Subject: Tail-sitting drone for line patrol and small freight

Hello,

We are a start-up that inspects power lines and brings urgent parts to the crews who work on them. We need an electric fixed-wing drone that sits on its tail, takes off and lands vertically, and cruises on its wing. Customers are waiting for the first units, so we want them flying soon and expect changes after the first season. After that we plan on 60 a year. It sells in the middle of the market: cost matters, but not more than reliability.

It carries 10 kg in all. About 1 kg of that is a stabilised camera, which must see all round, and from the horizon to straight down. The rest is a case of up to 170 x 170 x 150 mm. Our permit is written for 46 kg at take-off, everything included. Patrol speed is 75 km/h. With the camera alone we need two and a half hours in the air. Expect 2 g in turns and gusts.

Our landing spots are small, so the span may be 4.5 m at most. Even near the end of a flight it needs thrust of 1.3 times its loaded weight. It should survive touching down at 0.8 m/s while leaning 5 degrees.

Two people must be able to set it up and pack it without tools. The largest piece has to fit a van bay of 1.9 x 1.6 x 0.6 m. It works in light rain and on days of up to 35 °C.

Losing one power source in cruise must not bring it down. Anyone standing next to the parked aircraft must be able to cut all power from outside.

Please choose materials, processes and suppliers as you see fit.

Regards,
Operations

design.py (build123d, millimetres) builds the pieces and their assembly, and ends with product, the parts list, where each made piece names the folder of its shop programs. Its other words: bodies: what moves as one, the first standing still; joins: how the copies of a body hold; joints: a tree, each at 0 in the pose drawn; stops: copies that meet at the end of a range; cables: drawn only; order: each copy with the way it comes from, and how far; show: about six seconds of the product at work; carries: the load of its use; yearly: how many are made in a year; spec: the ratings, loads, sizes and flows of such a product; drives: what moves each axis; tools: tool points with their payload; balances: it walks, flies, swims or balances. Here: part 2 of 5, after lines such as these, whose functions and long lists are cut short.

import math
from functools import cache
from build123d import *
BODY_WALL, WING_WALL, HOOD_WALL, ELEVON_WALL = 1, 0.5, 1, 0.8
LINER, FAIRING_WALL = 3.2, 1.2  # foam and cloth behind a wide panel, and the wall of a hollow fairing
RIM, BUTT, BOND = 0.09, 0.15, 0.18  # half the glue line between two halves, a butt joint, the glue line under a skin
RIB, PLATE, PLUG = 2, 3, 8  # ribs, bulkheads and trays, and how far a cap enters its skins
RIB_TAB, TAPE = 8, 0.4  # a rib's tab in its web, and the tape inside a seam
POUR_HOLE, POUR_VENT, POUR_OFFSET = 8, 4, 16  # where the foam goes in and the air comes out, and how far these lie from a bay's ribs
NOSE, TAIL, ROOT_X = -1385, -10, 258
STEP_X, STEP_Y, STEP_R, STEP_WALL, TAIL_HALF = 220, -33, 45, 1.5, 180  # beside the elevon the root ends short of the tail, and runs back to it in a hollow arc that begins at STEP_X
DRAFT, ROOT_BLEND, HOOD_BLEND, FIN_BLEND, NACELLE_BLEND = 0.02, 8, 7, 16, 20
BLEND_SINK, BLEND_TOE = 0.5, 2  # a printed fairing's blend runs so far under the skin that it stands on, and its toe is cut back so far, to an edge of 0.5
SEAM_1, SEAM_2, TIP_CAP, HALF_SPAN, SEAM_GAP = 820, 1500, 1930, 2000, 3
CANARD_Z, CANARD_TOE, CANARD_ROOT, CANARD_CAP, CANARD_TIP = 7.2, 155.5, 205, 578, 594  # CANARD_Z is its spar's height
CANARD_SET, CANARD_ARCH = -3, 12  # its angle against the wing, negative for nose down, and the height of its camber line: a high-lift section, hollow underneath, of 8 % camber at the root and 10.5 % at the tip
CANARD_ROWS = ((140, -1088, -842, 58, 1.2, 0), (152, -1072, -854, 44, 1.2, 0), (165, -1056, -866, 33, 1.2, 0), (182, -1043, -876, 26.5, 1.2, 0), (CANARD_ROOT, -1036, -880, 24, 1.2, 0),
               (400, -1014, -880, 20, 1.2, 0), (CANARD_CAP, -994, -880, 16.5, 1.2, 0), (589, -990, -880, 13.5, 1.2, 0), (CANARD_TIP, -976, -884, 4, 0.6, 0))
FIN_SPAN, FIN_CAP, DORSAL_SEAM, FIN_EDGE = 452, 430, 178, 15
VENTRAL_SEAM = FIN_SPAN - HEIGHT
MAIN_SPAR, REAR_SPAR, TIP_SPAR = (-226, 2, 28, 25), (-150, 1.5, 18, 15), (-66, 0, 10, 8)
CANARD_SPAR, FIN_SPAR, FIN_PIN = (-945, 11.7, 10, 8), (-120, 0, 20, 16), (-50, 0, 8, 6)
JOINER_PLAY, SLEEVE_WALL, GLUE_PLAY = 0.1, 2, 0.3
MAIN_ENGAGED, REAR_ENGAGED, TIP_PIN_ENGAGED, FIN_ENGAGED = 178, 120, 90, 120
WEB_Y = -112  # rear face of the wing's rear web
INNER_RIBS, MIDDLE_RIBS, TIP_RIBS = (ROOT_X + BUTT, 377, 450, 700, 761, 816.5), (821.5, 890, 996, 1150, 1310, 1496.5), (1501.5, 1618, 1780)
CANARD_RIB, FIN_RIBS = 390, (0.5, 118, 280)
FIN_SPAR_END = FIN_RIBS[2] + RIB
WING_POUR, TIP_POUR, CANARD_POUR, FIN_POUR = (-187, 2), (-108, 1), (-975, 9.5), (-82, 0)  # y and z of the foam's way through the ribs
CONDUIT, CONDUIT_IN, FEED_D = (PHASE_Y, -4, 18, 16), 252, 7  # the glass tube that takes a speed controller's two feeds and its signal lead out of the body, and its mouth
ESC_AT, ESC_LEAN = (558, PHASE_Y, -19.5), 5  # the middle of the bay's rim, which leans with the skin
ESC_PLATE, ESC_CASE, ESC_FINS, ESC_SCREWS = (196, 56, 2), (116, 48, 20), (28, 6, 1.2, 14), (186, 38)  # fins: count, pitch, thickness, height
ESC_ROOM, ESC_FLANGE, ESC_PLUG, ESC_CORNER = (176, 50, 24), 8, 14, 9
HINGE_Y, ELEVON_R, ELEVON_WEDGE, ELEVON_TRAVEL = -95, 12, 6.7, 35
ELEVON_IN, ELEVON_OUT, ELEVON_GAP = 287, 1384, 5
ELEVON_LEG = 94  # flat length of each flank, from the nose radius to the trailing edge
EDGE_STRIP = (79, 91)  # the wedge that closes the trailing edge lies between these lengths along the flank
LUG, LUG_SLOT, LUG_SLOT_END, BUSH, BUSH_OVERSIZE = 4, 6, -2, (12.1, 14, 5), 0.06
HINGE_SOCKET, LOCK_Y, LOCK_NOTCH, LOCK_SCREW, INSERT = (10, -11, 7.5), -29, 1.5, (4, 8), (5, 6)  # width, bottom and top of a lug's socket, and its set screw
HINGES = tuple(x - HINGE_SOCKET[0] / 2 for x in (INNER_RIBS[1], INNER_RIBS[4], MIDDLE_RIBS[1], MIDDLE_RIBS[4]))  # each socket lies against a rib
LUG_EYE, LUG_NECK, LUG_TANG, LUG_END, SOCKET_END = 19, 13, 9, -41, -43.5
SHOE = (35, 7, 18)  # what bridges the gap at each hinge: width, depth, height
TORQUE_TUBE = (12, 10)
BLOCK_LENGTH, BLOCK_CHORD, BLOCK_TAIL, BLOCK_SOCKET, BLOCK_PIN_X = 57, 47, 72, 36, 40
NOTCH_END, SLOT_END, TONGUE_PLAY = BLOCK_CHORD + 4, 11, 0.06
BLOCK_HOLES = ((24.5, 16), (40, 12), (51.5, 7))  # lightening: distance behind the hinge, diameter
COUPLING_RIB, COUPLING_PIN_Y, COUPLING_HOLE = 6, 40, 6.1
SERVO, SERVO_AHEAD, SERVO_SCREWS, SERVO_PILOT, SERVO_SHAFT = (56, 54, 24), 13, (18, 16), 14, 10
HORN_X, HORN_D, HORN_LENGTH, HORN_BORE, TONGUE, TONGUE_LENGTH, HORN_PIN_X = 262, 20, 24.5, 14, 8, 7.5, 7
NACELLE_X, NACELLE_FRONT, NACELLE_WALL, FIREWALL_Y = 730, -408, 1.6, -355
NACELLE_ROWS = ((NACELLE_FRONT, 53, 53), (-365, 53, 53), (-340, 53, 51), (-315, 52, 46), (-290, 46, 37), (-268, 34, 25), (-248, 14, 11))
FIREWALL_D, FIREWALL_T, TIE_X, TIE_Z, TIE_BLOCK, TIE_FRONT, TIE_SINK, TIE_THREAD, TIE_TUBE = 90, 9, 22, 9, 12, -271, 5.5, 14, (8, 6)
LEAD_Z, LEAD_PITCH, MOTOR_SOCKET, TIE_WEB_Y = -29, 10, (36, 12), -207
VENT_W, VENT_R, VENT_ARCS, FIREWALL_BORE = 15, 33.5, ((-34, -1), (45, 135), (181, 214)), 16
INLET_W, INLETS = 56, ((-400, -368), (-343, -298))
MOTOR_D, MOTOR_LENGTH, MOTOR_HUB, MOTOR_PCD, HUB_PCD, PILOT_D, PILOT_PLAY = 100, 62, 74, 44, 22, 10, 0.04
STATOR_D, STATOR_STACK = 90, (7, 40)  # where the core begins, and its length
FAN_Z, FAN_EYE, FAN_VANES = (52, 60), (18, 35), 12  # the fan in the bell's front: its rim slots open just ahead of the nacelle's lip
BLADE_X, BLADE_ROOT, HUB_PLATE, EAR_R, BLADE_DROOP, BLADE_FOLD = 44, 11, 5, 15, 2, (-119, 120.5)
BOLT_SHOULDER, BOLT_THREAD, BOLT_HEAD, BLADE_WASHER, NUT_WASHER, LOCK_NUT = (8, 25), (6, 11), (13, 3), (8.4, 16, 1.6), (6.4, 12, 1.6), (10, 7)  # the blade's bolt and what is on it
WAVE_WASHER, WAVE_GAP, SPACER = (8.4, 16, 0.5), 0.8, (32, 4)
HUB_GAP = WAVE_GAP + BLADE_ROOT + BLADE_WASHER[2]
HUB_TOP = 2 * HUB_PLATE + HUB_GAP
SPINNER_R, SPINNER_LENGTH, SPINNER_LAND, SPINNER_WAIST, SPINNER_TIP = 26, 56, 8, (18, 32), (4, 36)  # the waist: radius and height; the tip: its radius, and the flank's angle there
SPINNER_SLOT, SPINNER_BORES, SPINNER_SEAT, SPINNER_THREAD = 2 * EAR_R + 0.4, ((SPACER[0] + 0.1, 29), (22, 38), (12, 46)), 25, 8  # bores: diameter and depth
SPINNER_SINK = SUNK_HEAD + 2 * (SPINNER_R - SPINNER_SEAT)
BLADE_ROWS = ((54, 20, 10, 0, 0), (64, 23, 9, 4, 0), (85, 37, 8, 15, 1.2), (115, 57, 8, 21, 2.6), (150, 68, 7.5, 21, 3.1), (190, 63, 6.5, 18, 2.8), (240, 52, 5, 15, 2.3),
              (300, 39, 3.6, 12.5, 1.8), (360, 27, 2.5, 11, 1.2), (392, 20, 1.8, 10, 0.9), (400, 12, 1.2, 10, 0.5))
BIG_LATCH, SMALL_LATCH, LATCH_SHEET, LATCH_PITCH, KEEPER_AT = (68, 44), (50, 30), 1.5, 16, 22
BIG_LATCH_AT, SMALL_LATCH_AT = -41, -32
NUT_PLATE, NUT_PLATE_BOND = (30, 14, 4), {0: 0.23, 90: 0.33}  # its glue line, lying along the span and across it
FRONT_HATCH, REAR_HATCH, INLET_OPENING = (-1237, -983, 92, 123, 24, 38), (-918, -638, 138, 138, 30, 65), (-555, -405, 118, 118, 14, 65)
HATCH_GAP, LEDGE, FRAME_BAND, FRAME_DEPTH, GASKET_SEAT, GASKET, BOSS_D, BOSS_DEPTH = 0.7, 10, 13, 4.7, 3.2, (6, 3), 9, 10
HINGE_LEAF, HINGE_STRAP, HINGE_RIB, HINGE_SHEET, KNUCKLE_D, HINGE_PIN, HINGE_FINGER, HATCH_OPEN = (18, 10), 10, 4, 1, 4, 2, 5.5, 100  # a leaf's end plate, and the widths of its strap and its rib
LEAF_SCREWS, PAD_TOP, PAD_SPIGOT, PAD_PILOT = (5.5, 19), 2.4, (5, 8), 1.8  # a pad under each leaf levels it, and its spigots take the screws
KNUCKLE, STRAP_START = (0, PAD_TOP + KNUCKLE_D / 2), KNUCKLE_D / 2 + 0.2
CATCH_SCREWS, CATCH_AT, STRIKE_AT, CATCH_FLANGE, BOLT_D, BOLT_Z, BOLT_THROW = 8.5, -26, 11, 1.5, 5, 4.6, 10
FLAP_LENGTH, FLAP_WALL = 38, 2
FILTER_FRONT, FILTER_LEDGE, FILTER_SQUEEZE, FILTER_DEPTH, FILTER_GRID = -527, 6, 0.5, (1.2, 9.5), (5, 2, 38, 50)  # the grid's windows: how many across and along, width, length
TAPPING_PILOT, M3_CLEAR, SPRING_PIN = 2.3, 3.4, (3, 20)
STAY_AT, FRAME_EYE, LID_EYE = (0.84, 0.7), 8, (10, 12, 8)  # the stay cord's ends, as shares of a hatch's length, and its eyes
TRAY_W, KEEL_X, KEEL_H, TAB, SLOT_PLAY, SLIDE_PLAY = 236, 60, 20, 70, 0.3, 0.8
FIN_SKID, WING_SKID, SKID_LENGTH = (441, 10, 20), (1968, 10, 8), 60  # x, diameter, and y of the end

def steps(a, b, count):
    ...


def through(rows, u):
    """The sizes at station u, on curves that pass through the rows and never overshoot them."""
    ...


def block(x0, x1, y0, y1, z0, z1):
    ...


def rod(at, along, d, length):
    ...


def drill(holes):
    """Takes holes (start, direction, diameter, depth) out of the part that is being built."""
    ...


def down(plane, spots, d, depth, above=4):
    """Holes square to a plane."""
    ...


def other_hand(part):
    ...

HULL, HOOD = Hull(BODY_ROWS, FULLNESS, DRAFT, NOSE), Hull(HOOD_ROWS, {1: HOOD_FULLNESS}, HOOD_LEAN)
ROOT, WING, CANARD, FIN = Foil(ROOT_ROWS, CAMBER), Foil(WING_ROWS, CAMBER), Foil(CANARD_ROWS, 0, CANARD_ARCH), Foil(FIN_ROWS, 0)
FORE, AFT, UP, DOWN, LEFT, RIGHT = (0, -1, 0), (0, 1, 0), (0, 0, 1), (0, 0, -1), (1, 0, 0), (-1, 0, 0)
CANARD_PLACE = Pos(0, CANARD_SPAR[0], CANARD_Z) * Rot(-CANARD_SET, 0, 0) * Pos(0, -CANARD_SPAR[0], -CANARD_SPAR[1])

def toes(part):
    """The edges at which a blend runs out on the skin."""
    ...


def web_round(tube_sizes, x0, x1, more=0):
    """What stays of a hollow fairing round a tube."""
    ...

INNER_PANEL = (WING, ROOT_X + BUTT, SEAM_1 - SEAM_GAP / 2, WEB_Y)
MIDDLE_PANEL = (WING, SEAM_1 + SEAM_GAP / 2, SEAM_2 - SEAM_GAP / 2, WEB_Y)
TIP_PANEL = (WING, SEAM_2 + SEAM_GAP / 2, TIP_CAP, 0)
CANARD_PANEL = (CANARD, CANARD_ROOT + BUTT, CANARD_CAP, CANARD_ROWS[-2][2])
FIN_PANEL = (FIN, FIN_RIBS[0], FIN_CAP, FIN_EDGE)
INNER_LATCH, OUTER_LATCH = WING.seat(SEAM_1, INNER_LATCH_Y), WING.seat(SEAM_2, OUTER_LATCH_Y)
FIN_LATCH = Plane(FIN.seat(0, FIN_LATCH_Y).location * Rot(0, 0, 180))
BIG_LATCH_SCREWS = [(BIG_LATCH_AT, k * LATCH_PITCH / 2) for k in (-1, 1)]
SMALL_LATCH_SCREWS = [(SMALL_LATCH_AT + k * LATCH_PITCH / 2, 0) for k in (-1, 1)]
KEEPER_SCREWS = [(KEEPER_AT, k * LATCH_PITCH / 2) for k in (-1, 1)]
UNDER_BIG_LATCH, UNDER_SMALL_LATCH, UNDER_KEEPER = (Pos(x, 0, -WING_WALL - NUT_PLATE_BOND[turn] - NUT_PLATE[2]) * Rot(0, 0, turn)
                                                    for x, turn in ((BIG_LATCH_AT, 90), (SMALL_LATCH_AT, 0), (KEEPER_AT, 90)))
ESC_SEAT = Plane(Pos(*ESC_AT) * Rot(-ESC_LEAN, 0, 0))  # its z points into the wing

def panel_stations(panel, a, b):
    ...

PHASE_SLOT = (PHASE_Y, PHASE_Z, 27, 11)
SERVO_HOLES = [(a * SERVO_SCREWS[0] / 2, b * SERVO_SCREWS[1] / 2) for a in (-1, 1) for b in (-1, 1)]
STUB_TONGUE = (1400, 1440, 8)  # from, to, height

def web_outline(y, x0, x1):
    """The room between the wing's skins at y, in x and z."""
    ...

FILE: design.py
def rear_web(panel, ribs, hinges, slots=()):
    """Closes the wing's nose box, with a slot for each rib's tab and each hinge lug; each bay has a hole for its foam and, at its other end, a vent."""
    _, x0, x1, _ = panel
    with BuildPart() as p:
        with BuildSketch(Plane.XZ):
            Polygon(*web_outline(WEB_Y, x0, x1), align=None)
            with Locations([(x + RIB + POUR_OFFSET, 0) for x in ribs[:-1]]):
                Circle(POUR_HOLE / 2, mode=Mode.SUBTRACT)
            with Locations([(x - POUR_OFFSET, 0) for x in ribs[1:]]):
                Circle(POUR_VENT / 2, mode=Mode.SUBTRACT)
            with Locations([(x, 0) for x in hinges]):
                Rectangle(LUG + SLIDE_PLAY, LUG_TANG + SLIDE_PLAY, mode=Mode.SUBTRACT)
            for a, b, height in (*slots, *((x, x + RIB, RIB_TAB) for x in ribs)):
                with Locations(((a + b) / 2, 0)):
                    Rectangle(b - a + 0.4, height + 0.4, mode=Mode.SUBTRACT)
        extrude(amount=RIB / 2, both=True)
    return p.part


def make_inner_web():
    return rear_web(INNER_PANEL, INNER_RIBS, HINGES[:2])


def make_middle_web():
    return rear_web(MIDDLE_PANEL, MIDDLE_RIBS, HINGES[2:], [STUB_TONGUE])


def make_tie_web():
    """Bonded between two ribs behind the tie blocks, it shuts the motor's bay against the foam"""
    with BuildPart() as p:
        with BuildSketch(Plane.XZ):
            Polygon(*web_outline(TIE_WEB_Y - RIB, INNER_RIBS[3] + RIB + 0.1, INNER_RIBS[4] - 0.1), align=None)
        extrude(amount=RIB / 2, both=True)
    return p.part


ESC_HOLES = [(a * ESC_SCREWS[0] / 2, b * ESC_SCREWS[1] / 2) for a in (-1, 1) for b in (-1, 1)]


def esc_bay_form(grow=0):
    """The bay's outside: a box on a rim for the screws, a flange that follows the lower skin, and a spout for the phase leads that ends on the next rib."""
    (length, width, _), (y, z, wide, high), x0, wall = ESC_PLATE, PHASE_SLOT, INNER_RIBS[2] + RIB + 0.1 - grow, FAIRING_WALL + grow
    inside = lambda depth: WING.whole(steps(x0 - 5 - depth, INNER_RIBS[3] + depth, 4), WING_WALL + depth, WEB_Y + depth)
    with BuildPart() as p:
        add(ESC_SEAT.location * block(-length, length / 2 + ESC_FLANGE + grow, -width / 2 - ESC_FLANGE - grow, width / 2 + ESC_FLANGE + grow, -10, 14))
        if not grow:
            add(inside(BOND), mode=Mode.INTERSECT)
        add(inside(BOND + wall), mode=Mode.SUBTRACT)
        with BuildSketch(ESC_SEAT):
            RectangleRounded(length + 2 * grow, width + 2 * grow, ESC_CORNER)
        extrude(amount=BOSS_DEPTH + grow)
        with BuildSketch(ESC_SEAT):
            RectangleRounded(ESC_ROOM[0] + 2 * wall, ESC_ROOM[1] + 2 * wall, ESC_CORNER - 3 + wall)
        extrude(amount=ESC_ROOM[2] + wall)
        with BuildSketch(Plane.YZ.offset(ESC_AT[0])):
            with Locations((y, z)):
                SlotOverall(wide + 2 * wall, high + 2 * wall)
        extrude(amount=INNER_RIBS[3] - 0.1 + grow - ESC_AT[0])
        add(rod((x0, *CONDUIT[:2]), LEFT, CONDUIT[2] + 2 * (RIB + grow), ESC_AT[0] - ESC_ROOM[0] / 2 - x0 + 1))
        add(block(0, x0, NOSE, 0, -50, 50), mode=Mode.SUBTRACT)
    return p.part


@cache
def make_left_controller_bay():
    """Bonded to the conduit, two ribs and the lower skin, it keeps the foam out; the controller's plate shuts it, and the leads are plugged at its ends"""
    (length, width, depth), (y, z, d, _) = ESC_ROOM, CONDUIT
    with BuildPart() as p:
        add(esc_bay_form())
        with BuildSketch(ESC_SEAT.offset(-10)):
            RectangleRounded(length, width, ESC_CORNER - 3)
        extrude(amount=depth + 10, mode=Mode.SUBTRACT)
        pockets(ESC_AT[0], INNER_RIBS[3], [PHASE_SLOT])
        drill([((CONDUIT_IN, y, z), LEFT, d + GLUE_PLAY, CONDUIT_LENGTH + 0.1), *down(ESC_SEAT, ESC_HOLES, TAPPING_PILOT, 0, 8.5)])
    return p.part


def make_right_controller_bay():
    return other_hand(make_left_controller_bay())


def pockets(x0, x1, slots):
    """Takes slots (y, z, length, height) along x out of the part that is being built."""
    with BuildSketch(Plane.YZ.offset(x0)) as s:
        for y, z, length, height in slots:
            with Locations((y, z)):
                SlotOverall(length, height)
    extrude(s.sketch, amount=x1 - x0, dir=LEFT, mode=Mode.SUBTRACT)


def run_inward(form, length):
    """A form whose inboard end runs on straight."""
    return form.fuse(Solid.extrude(form.faces().sort_by(Axis.X)[0], (-length, 0, 0)))


def cap(foil, x, back, hollow, tube=None, skid=None):
    """A rounded end that plugs into the skins at x, and may take the end of their spar; it is hollow up to a station and a share of the chord. A piece of its own"""
    room = run_inward(foil.hollow(steps(x + 1, hollow[0], 6), WING_WALL + BOND + 1, hollow[1]), PLUG + 2)
    with BuildPart() as p:
        add(foil.whole([x + BUTT + (foil.rows[-1][0] - x - BUTT) * math.sin(math.radians(a)) for a in steps(0, 75, 12)[:-1]] + [foil.rows[-1][0]]))
        extrude(Plane.YZ.offset(x - PLUG) * foil.section(x + 1, WING_WALL + BOND, back), amount=PLUG + 1, dir=LEFT)
        add(room.cut(web_round(tube, x - 2 * PLUG, x + 2.5)) if tube else room, mode=Mode.SUBTRACT)
        if skid:
            at, d, end = skid
            add(rod((at, end, 0), FORE, d, SKID_LENGTH))
            fillet(p.edges().sort_by(Axis.Y)[-1], d / 2 - 1)
        if tube:
            drill([((x - PLUG, *tube[:2]), LEFT, tube[2] + 0.4, PLUG + 1)])
    return p.part


@cache
def make_left_wing_cap():
    """In a landing with one wing low, its skid meets the ground before the trailing edge or the elevon does"""
    return cap(WING, TIP_CAP, -26, (1978, 0.76), TIP_SPAR, WING_SKID)


def make_right_wing_cap():
    return other_hand(make_left_wing_cap())


@cache
def make_left_canard_cap():
    """A fence shuts the hollow underside at the tip, and ties the thin trailing edge to the nose"""
    x, front, back = CANARD_ROWS[-2][:3]
    with BuildPart() as p:
        add(cap(CANARD, CANARD_CAP, -902, (585, 0.74), CANARD_SPAR))
        with BuildSketch(Plane.YZ.offset(x - RIB)):
            with BuildLine():
                chord = Line((front + 4, -0.5), (back - 1, -0.5))
                ThreePointArc(chord @ 1, ((front + back) / 2, CANARD_ARCH), chord @ 0)
            make_face()
        extrude(amount=RIB)
    return p.part


def make_right_canard_cap():
    return other_hand(make_left_canard_cap())


def make_fin_cap():
    """Its trailing corner is a skid that stands proud of the skins' edge, and steadies the aircraft on its two feet"""
    return cap(FIN, FIN_CAP, -16, (444, 0.6), skid=FIN_SKID)


@cache
def make_left_canard_root():
    """The canard's hollow root fillet, cut to the body's side."""
    y, z, d, _ = CANARD_SPAR
    with BuildPart() as p:
        add(run_inward(CANARD.whole(steps(CANARD_TOE, CANARD_ROOT, 10)), PLUG))
        add(CANARD_PLACE.inverse() * HULL.whole(steps(-1110, -820, 8), -BOND), mode=Mode.SUBTRACT)
        extrude(Plane.YZ.offset(CANARD_ROOT - 1) * CANARD.section(CANARD_ROOT + PLUG, WING_WALL + BOND, -904), amount=PLUG + 1, dir=LEFT)
        add(run_inward(CANARD.hollow(steps(CANARD_TOE + 0.5, CANARD_ROOT - RIB, 10), FAIRING_WALL + 0.2, 0.86), PLUG).cut(web_round(CANARD_SPAR, 130, CANARD_ROOT)), mode=Mode.SUBTRACT)
        drill([((130, y, z), LEFT, d + 0.4, 100)])
        pockets(CANARD_ROOT - 2 * RIB, CANARD_ROOT + PLUG - 1.5, [(-984, 9.5, 50, 11), (-924, 8.5, 22, 5)])
    return p.part


def make_right_canard_root():
    return other_hand(make_left_canard_root())


@cache
def make_left_panel_tail():
    """The fixed trailing edge between the elevon and the outer seam; the tip's rear tube bottoms in it. A piece of its own"""
    x0, x1, (y, z, d, _), (a, b, height) = ELEVON_OUT + ELEVON_GAP, MIDDLE_PANEL[2], TIP_SPAR, STUB_TONGUE
    with BuildPart() as p:
        add(WING.whole([x0, x1]))
        add(block(x0 - 1, x1 + 1, WEB_Y + BUTT, 5, -30, 30), mode=Mode.INTERSECT)
        add(block(a, b, WEB_Y - 6, WEB_Y + 1, -height / 2, height / 2))
        drill([((x1, y, z), RIGHT, d + 0.3, TIP_PIN_ENGAGED)])
        add(WING.hollow([x0 + STEP_WALL, x1 + 1], FAIRING_WALL, 0.92).cut(block(x0, x1 + 2, NOSE, WEB_Y + STEP_WALL, -30, 30), web_round(TIP_SPAR, x0, x1 + 2)), mode=Mode.SUBTRACT)
    return p.part


def make_right_panel_tail():
    return other_hand(make_left_panel_tail())


# ---------------------------------------------------------------- Foam cores
# Rigid foam backs the skins and their nose seam, so that they wrinkle at 0.8 % of strain where 2 g gives 0.2 %, and it ties them to the tubes all along, so that no rib
# alone takes their shrinkage in the cold. Each panel is poured clamped between its forming tools, which bear the foam's pressure. Inner and middle panels stand nose down,
# and each bay takes its own weighed shot through the rear web until its vent runs; tips, canards and fins stand on their shut roots and are filled through the open end,
# which is then cut back for the cap. Nothing stays inside or has to come out from there: walls keep the motor's bay, the controller's bay, the conduit and the hinge
# sockets dry, and the waxed screws in the nut plates and lock inserts and the waxed blade in the tongue's slot are drawn from outside. Epoxy seals the holes.
def core(panel, ribs, start, end, back, pour, tubes, rooms=()):
    """Tubes: sizes, and the station at which each ends."""
    between = [x for x in ribs if start < x < end]
    with BuildPart() as p:
        add(panel[0].whole(panel_stations(panel, start + 0.1, end - 0.1), WING_WALL + BOND, back))
        add([block(x - 0.1, x + RIB + 0.1, NOSE, 50, -50, 50) for x in between], mode=Mode.SUBTRACT)
        add([rod((x - 1, *pour), LEFT, POUR_HOLE - 0.2, RIB + 2) for x in between])
        drill([((start, y, z), LEFT, d + GLUE_PLAY, to + 0.2 - start) for (y, z, d, _), to in tubes])
        if rooms:
            add(list(rooms), mode=Mode.SUBTRACT)
    return p.part


def nut_room(seat, under):
    """A nut plate, and the ends of its two screws."""
    length, width, thick = (size + 0.4 for size in NUT_PLATE)
    return seat.location * under * block(-length / 2, length / 2, -width / 2, width / 2, -0.2, 2 * thick).fuse(*(rod((k * LATCH_PITCH / 2, 0, 0), DOWN, M3_CLEAR, 2) for k in (-1, 1)))


def socket_rooms(hinges):
    """Each hinge socket, and the way of the key to its set screw."""
    width, bottom, top = HINGE_SOCKET
    return [block(x - width / 2 - 0.2, x + width / 2 + 0.2, HINGE_Y + SOCKET_END - 0.2, 0, bottom - 0.2, top + 0.2).fuse(rod((x, HINGE_Y + LOCK_Y, 0), DOWN, LOCK_SCREW[0] + 1, 30)) for x in hinges]


@cache
def make_left_inner_core():
    ties = block(INNER_RIBS[3], INNER_RIBS[4] + RIB, NOSE, TIE_WEB_Y + RIB / 2 + 0.1, -50, 50)
    rooms = [esc_bay_form(0.2), ties, nut_room(INNER_LATCH, UNDER_BIG_LATCH), *socket_rooms(HINGES[:2])]
    tubes = [(MAIN_SPAR, SEAM_1), (REAR_SPAR, SEAM_1), (CONDUIT, INNER_RIBS[2] + RIB)]
    return core(INNER_PANEL, INNER_RIBS, INNER_RIBS[0] + RIB, INNER_RIBS[-1], WEB_Y - RIB - 0.1, WING_POUR, tubes, rooms)


@cache
def make_left_middle_core():
    a, b, height = STUB_TONGUE
    rooms = [nut_room(INNER_LATCH, UNDER_KEEPER), nut_room(OUTER_LATCH, UNDER_SMALL_LATCH), *socket_rooms(HINGES[2:]), block(a - 1, b + 1, WEB_Y - 7, 0, -height / 2 - 1, height / 2 + 1)]
    return core(MIDDLE_PANEL, MIDDLE_RIBS, MIDDLE_RIBS[0] + RIB, MIDDLE_RIBS[-1], WEB_Y - RIB - 0.1, WING_POUR, [(MAIN_SPAR, MIDDLE_RIBS[2]), (REAR_SPAR, SEAM_2)], rooms)


@cache
def make_left_tip_core():
    return core(TIP_PANEL, TIP_RIBS, TIP_RIBS[0] + RIB, TIP_CAP - PLUG, -14, TIP_POUR, [(REAR_SPAR, TIP_RIBS[1]), (TIP_SPAR, TIP_CAP)], [nut_room(OUTER_LATCH, UNDER_KEEPER)])


@cache
def make_left_canard_core():
    return core(CANARD_PANEL, [CANARD_RIB], CANARD_ROOT + PLUG, CANARD_CAP - PLUG, -896, CANARD_POUR, [(CANARD_SPAR, CANARD_CAP)])


def make_fin_core():
    return core(FIN_PANEL, FIN_RIBS, FIN_RIBS[0] + RIB, FIN_CAP - PLUG, 2, FIN_POUR, [(FIN_SPAR, FIN_SPAR_END), (FIN_PIN, FIN_RIBS[1])], [nut_room(FIN_LATCH, UNDER_BIG_LATCH)])


# ---------------------------------------------------------------- Carbon tubes, bought by the length
# At each seam the tubes of the two panels butt inside the gap, and a fin's root rib lands on its sleeves: that is what the latches pull against.
SLEEVE_LENGTH = DORSAL_SEAM - VENTRAL_SEAM + 2 * FIN_RIBS[0]
CONDUIT_LENGTH = ESC_AT[0] - ESC_ROOM[0] / 2 - CONDUIT_IN


def tube(d, bore, length):
    """Along x from 0."""
    with BuildPart() as p:
        with BuildSketch(Plane.YZ):
            Circle(d / 2)
            Circle(bore / 2, mode=Mode.SUBTRACT)
        extrude(amount=length)
    return p.part


def joiner(spar, length):
    return tube(spar[3] - JOINER_PLAY, spar[3] - 4, length)


def sleeve(spar):
    return tube(spar[2] + 2 * SLEEVE_WALL, spar[2] + JOINER_PLAY, SLEEVE_LENGTH)


def make_inner_torque_tube():
    """From the drive block's socket to the seam, cross-drilled for the block's pin."""
    start = BLOCK_LENGTH - BLOCK_SOCKET
    with BuildPart() as p:
        add(Pos(start, 0, 0) * tube(*TORQUE_TUBE, INNER_ELEVON - start))
        drill([((BLOCK_PIN_X, 0, 10), DOWN, SPRING_PIN[0] + 0.1, 20)])
    return p.part


# ---------------------------------------------------------------- Elevons: x from the inboard end, y from the hinge line
INNER_ELEVON, OUTER_ELEVON = INNER_PANEL[2] - ELEVON_IN, ELEVON_OUT - MIDDLE_PANEL[1]
INNER_SLOTS, OUTER_SLOTS = [x - ELEVON_IN for x in HINGES[:2]], [x - MIDDLE_PANEL[1] for x in HINGES[2:]]
WEDGE = math.radians(ELEVON_WEDGE)


def flank(depth, along, side=1):
    """A point on the elevon's flat flank, so far behind the nose radius."""
    r = ELEVON_R - depth
    return r * math.sin(WEDGE) + along * math.cos(WEDGE), side * (r * math.cos(WEDGE) - along * math.sin(WEDGE))


def elevon_section(depth, tail):
    """A round nose and two flanks, which run on through tail: pairs of depth and distance."""
    with BuildSketch() as s:
        with BuildLine():
            upper = [flank(depth, 0), *(flank(*point) for point in tail)]
            Polyline(*upper, *((y, -z) for y, z in upper[::-1]))
            ThreePointArc(flank(depth, 0, -1), (depth - ELEVON_R, 0), upper[0])
        make_face()
    return s.sketch


def elevon_skin(length, slots, notch=0):
    """One sheet, folded hot round the nose."""
    with BuildPart() as p:
        with BuildSketch(Plane.YZ):
            add(elevon_section(0, [(0, ELEVON_LEG), (ELEVON_WALL, ELEVON_LEG)]))
            add(elevon_section(ELEVON_WALL, [(ELEVON_WALL, ELEVON_LEG), (ELEVON_WALL, ELEVON_LEG + 1)]), mode=Mode.SUBTRACT)
        extrude(amount=length)
        add([block(x - LUG_SLOT / 2, x + LUG_SLOT / 2, -20, LUG_SLOT_END, -20, 20) for x in slots], mode=Mode.SUBTRACT)
        if notch:
            add(block(-1, notch, -20, NOTCH_END, -20, 20), mode=Mode.SUBTRACT)
    return p.part


def make_inner_elevon_skin():
    return elevon_skin(INNER_ELEVON, INNER_SLOTS, BLOCK_LENGTH + BUTT)


def make_outer_elevon_skin():
    return elevon_skin(OUTER_ELEVON, OUTER_SLOTS)


STRIP_OUTLINE = [flank(ELEVON_WALL + 0.1, EDGE_STRIP[k], side) for k, side in ((0, -1), (1, -1), (1, 1), (0, 1))]


def edge_strip(length):
    """Bonded between the flanks, it makes the skin a closed tube: with the carbon tube 24 N m2, so that full travel at top speed twists the far end by 3 degrees."""
    with BuildPart() as p:
        with BuildSketch(Plane.YZ):
            Polygon(*STRIP_OUTLINE, align=None)
        extrude(amount=length)
    return p.part


def make_inner_edge_strip():
    return edge_strip(INNER_ELEVON)


def make_outer_edge_strip():
    return edge_strip(OUTER_ELEVON)


def elevon_rib(thick, hole_y, hole_d):
    depth = ELEVON_WALL + 0.15
    with BuildPart() as p:
        with BuildSketch(Plane.YZ):
            add(elevon_section(depth, [(depth, BLOCK_TAIL)]))
            Circle((TORQUE_TUBE[0] + GLUE_PLAY) / 2, mode=Mode.SUBTRACT)
            with Locations((hole_y, 0)):
                Circle(hole_d / 2, mode=Mode.SUBTRACT)
        extrude(amount=thick)
    return p.part


def make_elevon_rib():
    return elevon_rib(RIB, 22, 10)


def make_coupling_rib():
    """One each side of the seam: a dowel in the inner one drives the outer one."""
    return elevon_rib(COUPLING_RIB, COUPLING_PIN_Y, COUPLING_HOLE)

def drive_block_section():
    inside = ELEVON_WALL + 0.15
    return elevon_section(0, [(0, BLOCK_CHORD - 4), (inside, BLOCK_CHORD + 1), (inside, BLOCK_TAIL)])


def make_drive_block():
    """The elevon's root: the horn's tongue drives its slot, and a cross pin takes the torque into the tube."""
    with BuildPart() as p:
        with BuildSketch(Plane.YZ):
            add(drive_block_section())
            for y, d in BLOCK_HOLES:
                with Locations((y, 0)):
                    Circle(d / 2, mode=Mode.SUBTRACT)
        extrude(amount=BLOCK_LENGTH)
        with BuildSketch(Plane.YZ):
            with Locations((SLOT_END - 15, 0)):
                SlotCenterToCenter(30, TONGUE)
        extrude(amount=TONGUE_LENGTH, mode=Mode.SUBTRACT)
        drill([((BLOCK_LENGTH, 0, 0), RIGHT, TORQUE_TUBE[0] + 0.1, BLOCK_SOCKET), ((BLOCK_PIN_X, 0, 15), DOWN, SPRING_PIN[0], 30)])
    return p.part


def make_servo_horn():
    """Along x; a spring pin through the servo's shaft drives it without play."""
    with BuildPart() as p:
        add(rod((0, 0, 0), LEFT, HORN_D, HORN_LENGTH + TONGUE_LENGTH))
        chamfer(p.edges().filter_by(GeomType.CIRCLE), 0.5)
        add([block(HORN_LENGTH, 50, -20, 20, k * (TONGUE - TONGUE_PLAY) / 2, k * 20) for k in (-1, 1)], mode=Mode.SUBTRACT)
        drill([((0, 0, 0), LEFT, SERVO_SHAFT, HORN_BORE), ((HORN_PIN_X, 0, HORN_D), DOWN, SPRING_PIN[0], 2 * HORN_D)])
    return p.part


def make_hinge_lug():
    """Its eye carries the torque tube; its tang plugs into the wing, where a set screw enters the notch."""
    with BuildPart() as p:
        with BuildSketch(Plane.YZ):
            Circle(LUG_EYE / 2)
            Rectangle(HINGE_Y - WEB_Y, LUG_NECK, align=(Align.MAX, Align.CENTER))
            Rectangle(-LUG_END, LUG_TANG, align=(Align.MAX, Align.CENTER))
            with Locations((LOCK_Y, -LUG_TANG / 2)):
                Rectangle(LOCK_SCREW[0] + SLIDE_PLAY, 2 * LOCK_NOTCH, mode=Mode.SUBTRACT)
            Circle(BUSH[1] / 2, mode=Mode.SUBTRACT)
        extrude(amount=LUG / 2, both=True)
    return p.part


def make_hinge_socket():
    """Blind, and bonded to a rib and the rear web; the set screw presses the lug's tang against its roof, so the elevon comes off with a key"""
    width, bottom, top = HINGE_SOCKET
    mouth, half = WEB_Y - RIB - 0.1 - HINGE_Y, LUG / 2 + 0.3
    with BuildPart() as p:
        add(block(-width / 2, width / 2, SOCKET_END, mouth, bottom, top))
        add(block(-half, half, LUG_END - 0.5, mouth, -LUG_TANG / 2 - 0.5, LUG_TANG / 2), mode=Mode.SUBTRACT)
        drill([((0, LOCK_Y, bottom), UP, *INSERT)])
    return p.part


def make_hinge_shoe():
    """Bonded on the rear web round a lug's neck; it is hollowed to the elevon's nose."""
    (width, depth, height), web = SHOE, WEB_Y + 0.1 - HINGE_Y
    with BuildPart() as p:
        add(block(-width / 2, width / 2, web, web + depth, -height / 2, height / 2))
        add(block(-LUG / 2 - 0.4, LUG / 2 + 0.4, web, 0, -LUG_NECK / 2 - 0.4, LUG_NECK / 2 + 0.4), mode=Mode.SUBTRACT)
        drill([((-width, 0, 0), LEFT, 2 * (ELEVON_R + SLIDE_PLAY), 2 * width)])
    return p.part


def make_servo_case():
    """Its face is at x = 0, the output on the x axis."""
    depth, length, height = SERVO
    with BuildPart() as p:
        add(block(-depth, 0, -SERVO_AHEAD, length - SERVO_AHEAD, -height / 2, height / 2))
        fillet(p.edges().filter_by(Axis.X), 2)
        add([rod((0, 0, 0), LEFT, SERVO_PILOT, PLATE), rod((-depth, length / 2 - SERVO_AHEAD, 0), RIGHT, 11, 6)])
        drill([((PLATE, 0, 0), RIGHT, SERVO_SHAFT + 0.1, 16), *(((0, y, z), RIGHT, 3, 7) for y, z in SERVO_HOLES)])
    return p.part


def make_servo_output():
    with BuildPart() as p:
        add(rod((-12.5, 0, 0), LEFT, SERVO_SHAFT - 0.02, 32.5))
        drill([((HORN_X + HORN_PIN_X + PLATE - ROOT_X, 0, SERVO_SHAFT), DOWN, SPRING_PIN[0], 2 * SERVO_SHAFT)])
    return p.part


# ---------------------------------------------------------------- Draw latches: the seam is at x = 0, the skin at z = 0
def latch_base(length, width, lever, screws):
    """Base plate, the lever's cheeks and pivot, the sprung loop, and the spring catch that hooks over the shut lever's end."""
    with BuildPart() as p:
        add(block(-length - 1, -4, -width / 2, width / 2, 0, LATCH_SHEET))
        add([block(14 - length, -6, k * lever / 2, k * (lever / 2 - LATCH_SHEET), 0, 7) for k in (-1, 1)])
        with BuildSketch(Plane.XY.offset(4)):
            with Locations((2, 0)):
                RectangleRounded(30, 24, 4)
            with Locations((8.5, 0)):
                Rectangle(11, 17, mode=Mode.SUBTRACT)
        extrude(amount=2)
        add([rod((-10, -width / 2, 5), AFT, 3, width), block(-length - 1, -length - 0.2, -5, 5, 0, 9.3), block(-length - 1, 2 - length, -5, 5, 7 + LATCH_SHEET, 9.3)])
        drill(down(Plane.XY, screws, M3_CLEAR, 0))
    return p.part


def make_large_latch():
    """Its screws lie under the cross slot in its lever."""
    length, width = BIG_LATCH
    with BuildPart() as p:
        add(latch_base(length, width, width, BIG_LATCH_SCREWS))
        with BuildSketch(Plane.XY.offset(7)):
            with Locations((-length / 2 - 2, 0)):
                RectangleRounded(length - 4, width - 2, 3)
            with Locations((BIG_LATCH_AT, 0)):
                SlotCenterToCenter(LATCH_PITCH, 6.2, rotation=90, mode=Mode.SUBTRACT)
        extrude(amount=LATCH_SHEET)
    return p.part


def make_small_latch():
    """Its tapered lever has a hole over each screw"""
    length, width = SMALL_LATCH
    with BuildPart() as p:
        add(latch_base(length, width, width - 8, SMALL_LATCH_SCREWS))
        with BuildSketch(Plane.XY.offset(7)) as s:
            Polygon((-length, -9), (-4, -12), (-4, 12), (-length, 9), align=None)
            fillet(s.vertices(), 2)
            with Locations(*SMALL_LATCH_SCREWS):
                Circle(3.1, mode=Mode.SUBTRACT)
        extrude(amount=LATCH_SHEET)
    return p.part


def keeper(width):
    """Its hook reaches over the latch's loop."""
    with BuildPart() as p:
        with BuildSketch():
            with Locations((15.5, 0)):
                RectangleRounded(24, width, 2)
        extrude(amount=LATCH_SHEET)
        add([block(8, 14, -8, 8, 0, 7.6), block(8, 17, -8, 8, 6.1, 7.6)])
        drill(down(Plane.XY, KEEPER_SCREWS, M3_CLEAR, 0))
    return p.part


def make_nut_plate():
    """Bonded under the skin for a latch's two M3 screws"""
    length, width, thick = NUT_PLATE
    with BuildPart() as p:
        with BuildSketch():
            RectangleRounded(length, width, 4)
            with GridLocations(LATCH_PITCH, 0, 2, 1):
                Circle(1.5, mode=Mode.SUBTRACT)
        extrude(amount=thick)
    return p.part


# ---------------------------------------------------------------- Nacelles, motors and propellers: z forward from the firewall's face
MOTOR_SCREWS = [(MOTOR_PCD / 2 * math.cos(a), MOTOR_PCD / 2 * math.sin(a)) for a in map(math.radians, (45, 135, 225, 315))]
HUB_SCREWS = [(HUB_PCD / 2 * math.cos(a), HUB_PCD / 2 * math.sin(a)) for a in map(math.radians, (45, 135, 225, 315))]
TIE_SCREWS, BLADE_BOLTS = [(k * TIE_X, TIE_Z) for k in (-1, 1)], [(k * BLADE_X, 0) for k in (1, -1)]


def vents():
    """Three curved slots, between the tie screws and the socket."""
    with BuildSketch() as s:
        for first, last in VENT_ARCS:
            SlotArc(Edge.make_circle(VENT_R, start_angle=first, end_angle=last), VENT_W)
    return s.sketch


@cache
def make_left_nacelle():
    """Saddles the wing's nose, and is blended into it. The motor's fan draws its air through two openings underneath, and the rear one gives access to its plug"""
    oval = lambda y, half, high: Plane((NACELLE_X, y, 0), RIGHT, FORE) * Wire([Edge.make_ellipse(half + 0.01, high)])
    wing = lambda depth, half: WING.whole(steps(NACELLE_X - half, NACELLE_X + half, 3), depth, WEB_Y + half - 88)
    form = Solid.make_loft([oval(y, *through(NACELLE_ROWS, y)) for y in steps(NACELLE_FRONT, NACELLE_ROWS[-1][0], 12)]).fuse(wing(BLEND_SINK, 88)).solid()
    with BuildPart() as p:
        add(form.fillet(NACELLE_BLEND, [e for e in form.edges() if abs((e @ 0.5).X - NACELLE_X) < 60 and -335 < (e @ 0.5).Y < -240 and e.length > 200]))
        add(wing(-BUTT, 95), mode=Mode.SUBTRACT)
        chamfer(toes(p.part), BLEND_TOE)
        drill([((NACELLE_X, NACELLE_FRONT, 0), AFT, 2 * (NACELLE_ROWS[0][1] - NACELLE_WALL), FIREWALL_Y - NACELLE_FRONT), ((NACELLE_X, FIREWALL_Y, 0), AFT, FIREWALL_D + 0.3, FIREWALL_T)])
        inside = lambda y: (size - NACELLE_WALL - 0.4 for size in through(NACELLE_ROWS, y))
        add(Solid.make_loft([oval(y, *inside(y)) for y in steps(FIREWALL_Y + FIREWALL_T, NACELLE_ROWS[-2][0] - 4, 6)]), mode=Mode.SUBTRACT)
        with BuildSketch(Plane.XY.offset(-18)):
            for front, back in INLETS:
                with Locations((NACELLE_X, (front + back) / 2)):
                    RectangleRounded(INLET_W, back - front, 10)
        extrude(amount=-40, mode=Mode.SUBTRACT)
    return p.part


def make_right_nacelle():
    return other_hand(make_left_nacelle())


def motor_socket(play=0):
    with BuildSketch() as s:
        with Locations((0, LEAD_Z)):
            SlotOverall(*(size + play for size in MOTOR_SOCKET))
    return s.sketch


def make_firewall():
    """Four M4 on a 44 circle take the motor, whose socket reaches through it; two long screws clamp it through tubes to the main spar"""
    # It lies in the motor's incoming air, which passes its 1,900 mm2 of vents
    with BuildPart() as p:
        Cylinder(FIREWALL_D / 2, FIREWALL_T, align=(Align.CENTER, Align.CENTER, Align.MAX))
        chamfer(p.edges().filter_by(GeomType.CIRCLE), 0.5)
        with Locations(*MOTOR_SCREWS):
            Hole(2)
        with Locations(*TIE_SCREWS):
            CounterBoreHole(2.75, 4.75, TIE_SINK)
        Hole(FIREWALL_BORE / 2)
        extrude(vents(), amount=-FIREWALL_T, mode=Mode.SUBTRACT)
        extrude(motor_socket(1), amount=-FIREWALL_T, mode=Mode.SUBTRACT)
    return p.part


def make_tie_block():
    """Bonded round the main spar, with an M5 hole toward the firewall"""
    y, z, d, _ = MAIN_SPAR
    with BuildPart() as p:
        with BuildSketch(Plane.YZ) as s:
            Circle(d / 2 + 2.5)
            with Locations((0, TIE_Z - z)):
                Rectangle(y - TIE_FRONT, 13, align=(Align.MAX, Align.CENTER))
            fillet(s.vertices().filter_by(lambda v: -20 < v.X < -1), 6.5)
            Circle((d + 0.1) / 2, mode=Mode.SUBTRACT)
        extrude(amount=TIE_BLOCK / 2, both=True)
        drill([((0, TIE_FRONT - y, TIE_Z - z), AFT, 5, TIE_THREAD), ((0, TIE_FRONT - y, TIE_Z - z), AFT, 4.2, TIE_THREAD + 4)])
    return p.part


MOTOR_BEARING, MOTOR_BEARINGS = (12, 28, 8), (1, 40)


def make_motor_stator():
    """A vented base with the phases' socket behind it, bearing tube and a 24-slot core."""
    (start, stack), root, tooth = STATOR_STACK, STATOR_D / 2 - 11, 12
    with BuildPart() as p:
        with BuildSketch(Plane.XY.offset(start)):
            Circle(root)
            with PolarLocations((STATOR_D - tooth) / 2, 24):
                Rectangle(tooth, 7)
            Circle(root - 3, mode=Mode.SUBTRACT)
            with PolarLocations(0, 2, angular_range=180):
                Rectangle(2 * root - 4, 5)
        extrude(amount=stack)
        add([rod((0, 0, 0), UP, MOTOR_D - 6, 4), rod((0, 0, 0), UP, 34, MOTOR_BEARINGS[1] + MOTOR_BEARING[2])])
        extrude(motor_socket(), amount=-FIREWALL_T)
        drill([((0, 0, 0), UP, 24, MOTOR_LENGTH), *(((0, 0, z), UP, MOTOR_BEARING[1], 9) for z in (0, MOTOR_BEARINGS[1])), *down(Plane.XY, MOTOR_SCREWS, 4.5, 0)])
        extrude(vents(), amount=4, mode=Mode.SUBTRACT)
    return p.part


def make_motor_rotor():
    """Magnet bell, radial fan, shaft and hub; four holes let a key reach the stator's screws."""
    # At a loaded hover's 4,200 rpm the fan's rim runs at 22 m/s and gives 230 Pa. That draws 14 litres a second through inlets, stator, eye and rim slots, each of
    # 1,900 mm2 or more; 380 W of loss warm them by 23 K. On a day of 35 C the winding, of class H, settles near 95 C, and the bell, which the nacelle faces, near 65 C
    (z0, z1), (inner, outer), web = FAN_Z, FAN_EYE, 3
    with BuildPart() as p:
        add(rod((0, 0, 6), UP, MOTOR_D, MOTOR_LENGTH - 6))
        chamfer(p.edges().sort_by(Axis.Z)[-1], 1)
        drill([((0, 0, 6), UP, MOTOR_D - 9, z0 - web - 6), *down(Plane.XY.offset(z1), MOTOR_SCREWS, 9, 0)])
        with BuildSketch(Plane.XY.offset(z0 - web)):
            Circle(outer)
            Circle(inner, mode=Mode.SUBTRACT)
            with PolarLocations(0, 2, angular_range=180):
                Rectangle(MOTOR_D, 5, mode=Mode.SUBTRACT)
        extrude(amount=web, mode=Mode.SUBTRACT)
        with BuildSketch(Plane.XY.offset(z0)):
            Circle(MOTOR_D)
            Circle(inner - 1, mode=Mode.SUBTRACT)
            with PolarLocations(outer + 1, FAN_VANES):
                Rectangle(MOTOR_D / 2 - outer, 3, align=(Align.MIN, Align.CENTER), mode=Mode.SUBTRACT)
        extrude(amount=z1 - z0, mode=Mode.SUBTRACT)
        add([rod((0, 0, 1), UP, MOTOR_BEARING[0], MOTOR_LENGTH), rod((0, 0, MOTOR_LENGTH), UP, 32, MOTOR_HUB - MOTOR_LENGTH), rod((0, 0, MOTOR_HUB), UP, PILOT_D - PILOT_PLAY, HUB_PLATE + SPACER[1] - 1)])
        drill(down(Plane.XY.offset(MOTOR_HUB), HUB_SCREWS, 4, 11, 0))
    return p.part


def make_hub_plate():
    """One each side of the blades' roots; the bolts' shoulders bear in its reamed holes."""
    with BuildPart() as p:
        with BuildSketch():
            SlotCenterToCenter(2 * BLADE_X, 2 * EAR_R)
        extrude(amount=HUB_PLATE)
        drill([*down(Plane.XY, [(0, 0)], PILOT_D, 0, HUB_PLATE), *down(Plane.XY, HUB_SCREWS, 4.5, 0, HUB_PLATE), *down(Plane.XY, BLADE_BOLTS, BOLT_SHOULDER[0], 0, HUB_PLATE)])
    return p.part


def make_blade_bolt():
    """The blade's pivot, from under its head along -z. A blade pulls 4.3 kN at top speed: 43 MPa of shear in the ground shoulder, 49 on the root's bush and 54 on each plate."""
    (d, length), (thread, tail), (head, high) = BOLT_SHOULDER, BOLT_THREAD, BOLT_HEAD
    with BuildPart() as p:
        add([rod((0, 0, 0), UP, head, high), rod((0, 0, 0), DOWN, d - 0.03, length), rod((0, 0, -length), DOWN, thread, tail)])
        chamfer([p.edges().sort_by(Axis.Z)[k] for k in (0, -1)], 0.6)
        with BuildSketch(Plane.XY.offset(high)):
            RegularPolygon(2, 6, major_radius=False)
        extrude(amount=-2.5, mode=Mode.SUBTRACT)
    return p.part


def make_lock_nut():
    across, high = LOCK_NUT
    with BuildPart() as p:
        with BuildSketch():
            RegularPolygon(across / 2, 6, major_radius=False)
        extrude(amount=0.75 * high)
        add(rod((0, 0, 0), UP, across - 0.2, high))
        drill([((0, 0, 0), UP, BOLT_THREAD[0], high)])
    return p.part


def across_hub(r, z, d, depth):
    """Two holes toward the axis from radius r, square to the blades."""
    return [((0, k * r, z), (0, -k, 0), d, depth) for k in (1, -1)]


def make_hub_spacer():
    """Holds the plates so far apart that the blades swing against their wave washers. It sits on the motor's pilot, centres the front plate and the spinner, and takes the spinner's screws."""
    d, recess = SPACER
    with BuildPart() as p:
        add([rod((0, 0, 0), UP, d, HUB_GAP), rod((0, 0, HUB_GAP), UP, PILOT_D - PILOT_PLAY, HUB_PLATE)])
        chamfer(p.edges().sort_by(Axis.Z)[-1], 0.5)
        drill([((0, 0, 0), UP, PILOT_D, recess), *down(Plane.XY, HUB_SCREWS, 4.5, 0, HUB_GAP), *across_hub(d / 2, HUB_GAP / 2, 3, SPINNER_THREAD), *across_hub(d / 2, HUB_GAP / 2, 2.5, SPINNER_THREAD + 2)])
    return p.part


def spinner_flank():
    """Radius and height of its land's end, its waist, and where the flank meets the rounded point."""
    r, angle = SPINNER_TIP[0], math.radians(SPINNER_TIP[1])
    return (SPINNER_R, SPINNER_LAND), SPINNER_WAIST, (r * math.cos(angle), SPINNER_LENGTH - r + r * math.sin(angle))


def make_spinner():
    """A pointed cone from the rear hub plate forward, slotted for the plates' ears; two sunk screws through its skirts hold it."""
    with BuildPart() as p:
        with BuildSketch(Plane.XZ):
            with BuildLine():
                flank_line = ThreePointArc(*spinner_flank())
                RadiusArc(flank_line @ 1, (0, SPINNER_LENGTH), -SPINNER_TIP[0])
                Polyline((0, SPINNER_LENGTH), (0, 0), (SPINNER_R, 0), flank_line @ 0)
            make_face()
        revolve(axis=Axis.Z)
        add(block(-BLADE_X, BLADE_X, -SPINNER_SLOT / 2, SPINNER_SLOT / 2, 0, HUB_TOP), mode=Mode.SUBTRACT)
        drill([((0, 0, 0), UP, *bore) for bore in SPINNER_BORES])
        with Locations(*(Plane((0, k * SPINNER_R, HUB_TOP / 2), z_dir=(0, k, 0)) for k in (1, -1))):
            CounterSinkHole(M3_CLEAR / 2, SPINNER_SINK / 2, SPINNER_R, 90)
    return p.part


@cache
def make_left_blade():
    """Along x from the motor's axis, leading edge toward +y, thrust along +z."""
    def section(r, chord, thick, pitch, camber):
        turns = [math.radians(a) for a in steps(0, 360, 16)[:-1]]
        flat = [Vector(r, chord / 2 * math.cos(a), thick / 2 * math.sin(a) * (1 + 0.4 * math.cos(a)) + camber * math.sin(a) ** 2) for a in turns]
        return Face(Wire([Edge.make_spline([q.rotate(Axis.X, pitch) for q in flat], periodic=True, parameters=list(range(17)))]))
    with BuildPart() as p:
        loft([section(r, *through(BLADE_ROWS, r)) for r in (*steps(BLADE_ROWS[0][0], 376, 20), 386, 394, BLADE_ROWS[-1][0])])
        add(rod((BLADE_X, 0, -BLADE_ROOT / 2), UP, 2 * EAR_R, BLADE_ROOT))
        drill(down(Plane.XY, BLADE_BOLTS[:1], BOLT_SHOULDER[0], 10, 10))
    return p.part


def make_right_blade():
    with BuildPart() as p:
        add(make_left_blade().mirror(Plane.XZ))
    return p.part


# ---------------------------------------------------------------- Hatches
HATCHES, OPENINGS = (FRONT_HATCH, REAR_HATCH), (FRONT_HATCH, REAR_HATCH, INLET_OPENING)
INLET_FLAP = (INLET_OPENING[0], INLET_OPENING[0] + FLAP_LENGTH, *INLET_OPENING[2:])
CATCH_PAIR = [(k * CATCH_SCREWS, 0) for k in (-1, 1)]


def hatch_outline(hatch, grow):
    y0, y1, front, rear, radius, _ = hatch
    with BuildSketch() as s:
        Polygon((-front, y0), (front, y0), (rear, y1), (-rear, y1), align=None)
        fillet(s.vertices(), radius)
        if grow:
            offset(amount=grow)
    return s.sketch


def hatch_prism(hatch, grow):
    return Solid.extrude(Pos(0, 0, 40) * hatch_outline(hatch, grow).face(), (0, 0, 140))


@cache
def under_hatch(hatch, depth):
    """What lies so deep under the body's top, round this hatch."""
    return HULL.half(1, steps(hatch[0] - 40, hatch[1] + 34, 10), steps(12, 168, 26), depth)


def hinge_seats(hatch):
    return [HULL.seat(k * hatch[5], hatch[0]) for k in (1, -1)]


def leaf_screws(way):
    return [(k * LEAF_SCREWS[0], way * LEAF_SCREWS[1]) for k in (-1, 1)]


def spigot_holes(hatch, way):
    """For the hinge pads, on the body (way -1) or on the lid (1)."""
    return [hole for seat in hinge_seats(hatch) for hole in down(seat, leaf_screws(way), PAD_SPIGOT[0] + 0.4, PAD_SPIGOT[1])]


def catch_seat(hatch, along):
    return Plane(HULL.seat(0, hatch[1] + CATCH_AT / 2).location * Pos(0, along - CATCH_AT / 2, 0.05))


def along_edge(hatch, share, inset):
    """The point on the top and its normal, so far inside a hatch's right edge."""
    y0, y1, front, rear, _, _ = hatch
    return HULL.crown(inset - front - (rear - front) * share, y0 + (y1 - y0) * share)


def frame_eye(hatch):
    """The stay cord is tied under the frame's right ledge; it runs along the side, and leaves the opening free."""
    return along_edge(hatch, STAY_AT[0], LEDGE - FRAME_EYE / 2 - 0.5)[0] - (0, 0, 16)


def lid_eye(hatch):
    """The plane under the lid on which the cord's other eye is bonded."""
    at, normal = along_edge(hatch, STAY_AT[1], LEDGE + 8)
    return Plane(at - normal * (BODY_WALL + BOND + 0.1), Vector(AFT).cross(normal), -normal)


def band_form(hatch):
    """All within a frame's outer edge, which stands square to the shell."""
    middle = Vector(0, (hatch[0] + hatch[1]) / 2)

    def beside(edge, t, height, level):
        at, normal = HULL.crown((edge @ t).X, (edge @ t).Y)
        side = (edge % t).cross(normal).normalized()
        q = at + side * math.copysign(FRAME_BAND, side.dot(Vector(at.X, at.Y) - middle)) + normal * height
        return Vector(round(q.X, 2), round(q.Y, 2), level or round(q.Z, 2))
    edges = hatch_outline(hatch, 0).wire().order_edges()
    rim = lambda height, level=None: Wire([Edge.make_spline([*(beside(edge, t, height, level) for t in steps(0, 1, 5)[:-1]), beside(after, 0, height, level)], parameters=list(range(6)))
                                           for edge, after in zip(edges, [*edges[1:], edges[0]])])
    return Solid.make_loft([rim(2, 175), rim(2), rim(-8), rim(-8, 45)], ruled=True)


def frame_blank(hatch):
    y0, y1, _, half, _, _ = hatch
    return block(-half - 2 * FRAME_BAND, half + 2 * FRAME_BAND, y0 - 32, y1 + 2 * FRAME_BAND, 42, 178)


def hinge_ears(hatch):
    """A frame reaches forward under each hinge's pad."""
    return [seat.location * block(-12, 12, -LEAF_SCREWS[1] - 7, -3, -12, 4) for seat in hinge_seats(hatch)]


def hatch_frame(hatch):
    """Bonded under the shell round the opening: a ledge for the gasket, closed bosses for the strike's screws, and the stay cord's eye"""
    strike, eye = catch_seat(hatch, STRIKE_AT), frame_eye(hatch)
    bosses = [*(rod(*boss) for boss in down(strike, CATCH_PAIR, BOSS_D, BOSS_DEPTH)), block(eye.X - FRAME_EYE / 2, eye.X + FRAME_EYE / 2, eye.Y - 7, eye.Y + 7, eye.Z - 5, 170)]
    with BuildPart() as p:
        add(frame_blank(hatch))
        add(hatch_prism(hatch, -LEDGE), mode=Mode.SUBTRACT)
        add(hatch_prism(hatch, 0).cut(under_hatch(hatch, GASKET_SEAT)), mode=Mode.SUBTRACT)
        add(under_hatch(hatch, FRAME_DEPTH).cut(*bosses), mode=Mode.SUBTRACT)
        add(under_hatch(hatch, BODY_WALL + BOND), mode=Mode.INTERSECT)
        add(band_form(hatch).fuse(*hinge_ears(hatch), strike.location * block(-15, 15, -BOSS_D, BOSS_D / 2 + 1.5, -12, 4)), mode=Mode.INTERSECT)
        drill([*spigot_holes(hatch, -1), *down(strike, CATCH_PAIR, TAPPING_PILOT, BOSS_DEPTH - 1.2), (eye - (FRAME_EYE, 0, 0), LEFT, 3, 2 * FRAME_EYE)])
    return p.part


def make_front_hatch_frame():
    return hatch_frame(FRONT_HATCH)


def make_rear_hatch_frame():
    return hatch_frame(REAR_HATCH)


def make_inlet_frame():
    """A tray under the hood for the filter: the cooling air goes down through its grid to the packs"""
    hatch, floor, (across, along, width, length) = INLET_OPENING, FILTER_DEPTH[1], FILTER_GRID
    tray_outside = hatch_prism(hatch, STEP_WALL - FILTER_LEDGE).cut(under_hatch(hatch, floor + STEP_WALL))
    with BuildPart() as p:
        add(frame_blank(hatch))
        add(hatch_prism(hatch, 0).cut(under_hatch(hatch, FLAP_WALL + BOND)), mode=Mode.SUBTRACT)
        add(hatch_prism(hatch, -FILTER_LEDGE).cut(under_hatch(hatch, floor), block(-ROOT_X, ROOT_X, FILTER_FRONT - STEP_WALL, FILTER_FRONT, 0, 200)), mode=Mode.SUBTRACT)
        add(under_hatch(hatch, FLAP_WALL + BOND + STEP_WALL).cut(tray_outside), mode=Mode.SUBTRACT)
        add(under_hatch(hatch, BODY_WALL + BOND), mode=Mode.INTERSECT)
        add(band_form(hatch).fuse(*hinge_ears(hatch)), mode=Mode.INTERSECT)
        with BuildSketch(Plane.XY.offset(60)):
            with Locations((0, (FILTER_FRONT + hatch[1] - FILTER_LEDGE) / 2)):
                with GridLocations(width + 4, length + 4, across, along):
                    RectangleRounded(width, length, 5)
        extrude(amount=120, mode=Mode.SUBTRACT)
        drill(spigot_holes(hatch, -1))
    return p.part


def make_inlet_filter():
    """Cut a little larger than its tray. Rain flies over it in cruise and runs along it when the aircraft stands; it stops spray and insects. With the flap up it is peeled off, bent and drawn out through the hood's mouth."""
    top, bottom = (under_hatch(INLET_OPENING, depth) for depth in FILTER_DEPTH)
    with BuildPart() as p:
        add(hatch_prism(INLET_OPENING, FILTER_SQUEEZE - FILTER_LEDGE))
        add(block(-ROOT_X, ROOT_X, NOSE, FILTER_FRONT - FILTER_SQUEEZE, 0, 200), mode=Mode.SUBTRACT)
        add(top, mode=Mode.INTERSECT)
        add(bottom, mode=Mode.SUBTRACT)
    return p.part


def gasket(hatch):
    """Foam tape on the ledge, drawn at its free thickness"""
    with BuildPart() as p:
        add(hatch_prism(hatch, -2))
        add(hatch_prism(hatch, -2 - GASKET[0]), mode=Mode.SUBTRACT)
        add(under_hatch(hatch, GASKET_SEAT - GASKET[1]), mode=Mode.INTERSECT)
        add(under_hatch(hatch, GASKET_SEAT), mode=Mode.SUBTRACT)
    return p.part


def lid_holes(hatch):
    return [*spigot_holes(hatch, 1), *down(catch_seat(hatch, CATCH_AT), CATCH_PAIR, M3_CLEAR, 6)]


def lid(hatch, wall, holes):
    """A piece of the body's top; its lowest edges, which would be sharp, are trimmed flat."""
    with BuildPart() as p:
        add(hatch_prism(hatch, -HATCH_GAP))
        add(under_hatch(hatch, wall), mode=Mode.SUBTRACT)
        add(under_hatch(hatch, 0), mode=Mode.INTERSECT)
        split(bisect_by=Plane.XY.offset(round(p.part.bounding_box().min.Z + wall, 1)))
        drill(holes)
    return p.part


def make_front_hatch():
    return lid(FRONT_HATCH, BODY_WALL, lid_holes(FRONT_HATCH))


def make_rear_hatch():
    return lid(REAR_HATCH, BODY_WALL, lid_holes(REAR_HATCH))


def make_inlet_panel():
    """A short flap in the hood's mouth. Shut, it holds the filter's front edge down; it swings right up inside the hood, frees the filter, and screens the mouth while the aircraft is parked."""
    return lid(INLET_FLAP, FLAP_WALL, spigot_holes(INLET_FLAP, 1))


def make_catch_block():
    """Bonded under a lid for the catch's screws"""
    with BuildPart() as p:
        with BuildSketch():
            SlotCenterToCenter(2 * CATCH_SCREWS, BOSS_D)
            with Locations(*CATCH_PAIR):
                Circle(TAPPING_PILOT / 2, mode=Mode.SUBTRACT)
        extrude(amount=BODY_WALL - BOSS_DEPTH)
    return p.part


def make_stay_eye():
    """Its bonded foot is at z = 0"""
    width, length, height = LID_EYE
    with BuildPart() as p:
        add([block(-width / 2, width / 2, -length / 2, length / 2, 0, STEP_WALL), block(-2, 2, -4, 4, 0, height)])
        fillet(p.edges().filter_by(Axis.X).group_by(Axis.Z)[-1], 3)
        drill([((-width, 0, height - 4), LEFT, 3, 2 * width)])
    return p.part


def leaf_outline(way):
    """An end plate, and its strap toward the knuckle."""
    length = LEAF_SCREWS[1] - STRAP_START
    with BuildSketch() as s:
        RectangleRounded(*HINGE_LEAF, 2)
        with Locations((0, -way * length / 2)):
            Rectangle(HINGE_STRAP, length)
    return s.sketch


def hinge_leaf(way):
    """A ribbed strap and its end plate, on the body (way -1), with the pin, or on the lid (1), with the finger that lands on the body's pad; in its seat's plane."""
    (y, z), top, half, tongue = KNUCKLE, PAD_TOP + HINGE_SHEET, HINGE_STRAP / 2, HINGE_RIB / 2
    with BuildPart() as p:
        with BuildSketch(Plane.XY.offset(PAD_TOP)):
            with Locations((0, way * LEAF_SCREWS[1])):
                add(leaf_outline(way))
            with Locations(*leaf_screws(way)):
                Circle(1.2, mode=Mode.SUBTRACT)
            if way < 0:
                Rectangle(HINGE_RIB, 2 * HINGE_FINGER + 0.6, mode=Mode.SUBTRACT)
        extrude(amount=HINGE_SHEET)
        with BuildSketch(Plane.XY.offset(top)):
            with Locations((0, way * 14.5)):
                SlotOverall(15, HINGE_RIB, rotation=90)
        extrude(amount=0.8, taper=40)
        for x0, x1 in [(0.1 - tongue, tongue - 0.1)] if way > 0 else [(-half, -tongue), (tongue, half)]:
            add([block(x0, x1, y, y + way * STRAP_START, PAD_TOP, top), rod((x0, y, z), LEFT, KNUCKLE_D, x1 - x0)])
        if way > 0:
            add(Pos(0, y, z) * Rot(180 - HATCH_OPEN, 0, 0) * block(0.1 - tongue, tongue - 0.1, 0, HINGE_FINGER, 0, KNUCKLE_D / 2))
            drill([((-half, y, z), LEFT, HINGE_PIN + 0.04, HINGE_STRAP)])
        else:
            add(rod((-half, y, z), LEFT, HINGE_PIN, HINGE_STRAP))
    return p.part


@cache
def hinge_pad(hatch, way):
    """Bonded on the skin and through it under a left hinge's leaf; it is drawn from between the screws."""
    (d, depth), screws = PAD_SPIGOT, leaf_screws(0)
    with BuildPart() as p:
        extrude(Pos(0, 0, PAD_TOP) * leaf_outline(way), amount=-depth)
        add((hinge_seats(hatch)[0].location * Pos(0, way * LEAF_SCREWS[1], 0)).inverse() * under_hatch(hatch, -0.1), mode=Mode.SUBTRACT)
        add([rod(*spigot) for spigot in down(Plane.XY, screws, d, depth, PAD_TOP)])
        drill(down(Plane.XY, screws, PAD_PILOT, depth))
    return p.part


def make_left_back_pad():
    """Where the body's top is straight, it serves the left leaf on the body and, turned round, the right one on the lid."""
    return hinge_pad(INLET_OPENING, -1)


def make_right_back_pad():
    return other_hand(hinge_pad(INLET_OPENING, -1))


def make_left_nose_body_pad():
    return hinge_pad(FRONT_HATCH, -1)


def make_right_nose_body_pad():
    return other_hand(hinge_pad(FRONT_HATCH, -1))


def make_left_nose_lid_pad():
    return hinge_pad(FRONT_HATCH, 1)


def make_right_nose_lid_pad():
    return other_hand(hinge_pad(FRONT_HATCH, 1))
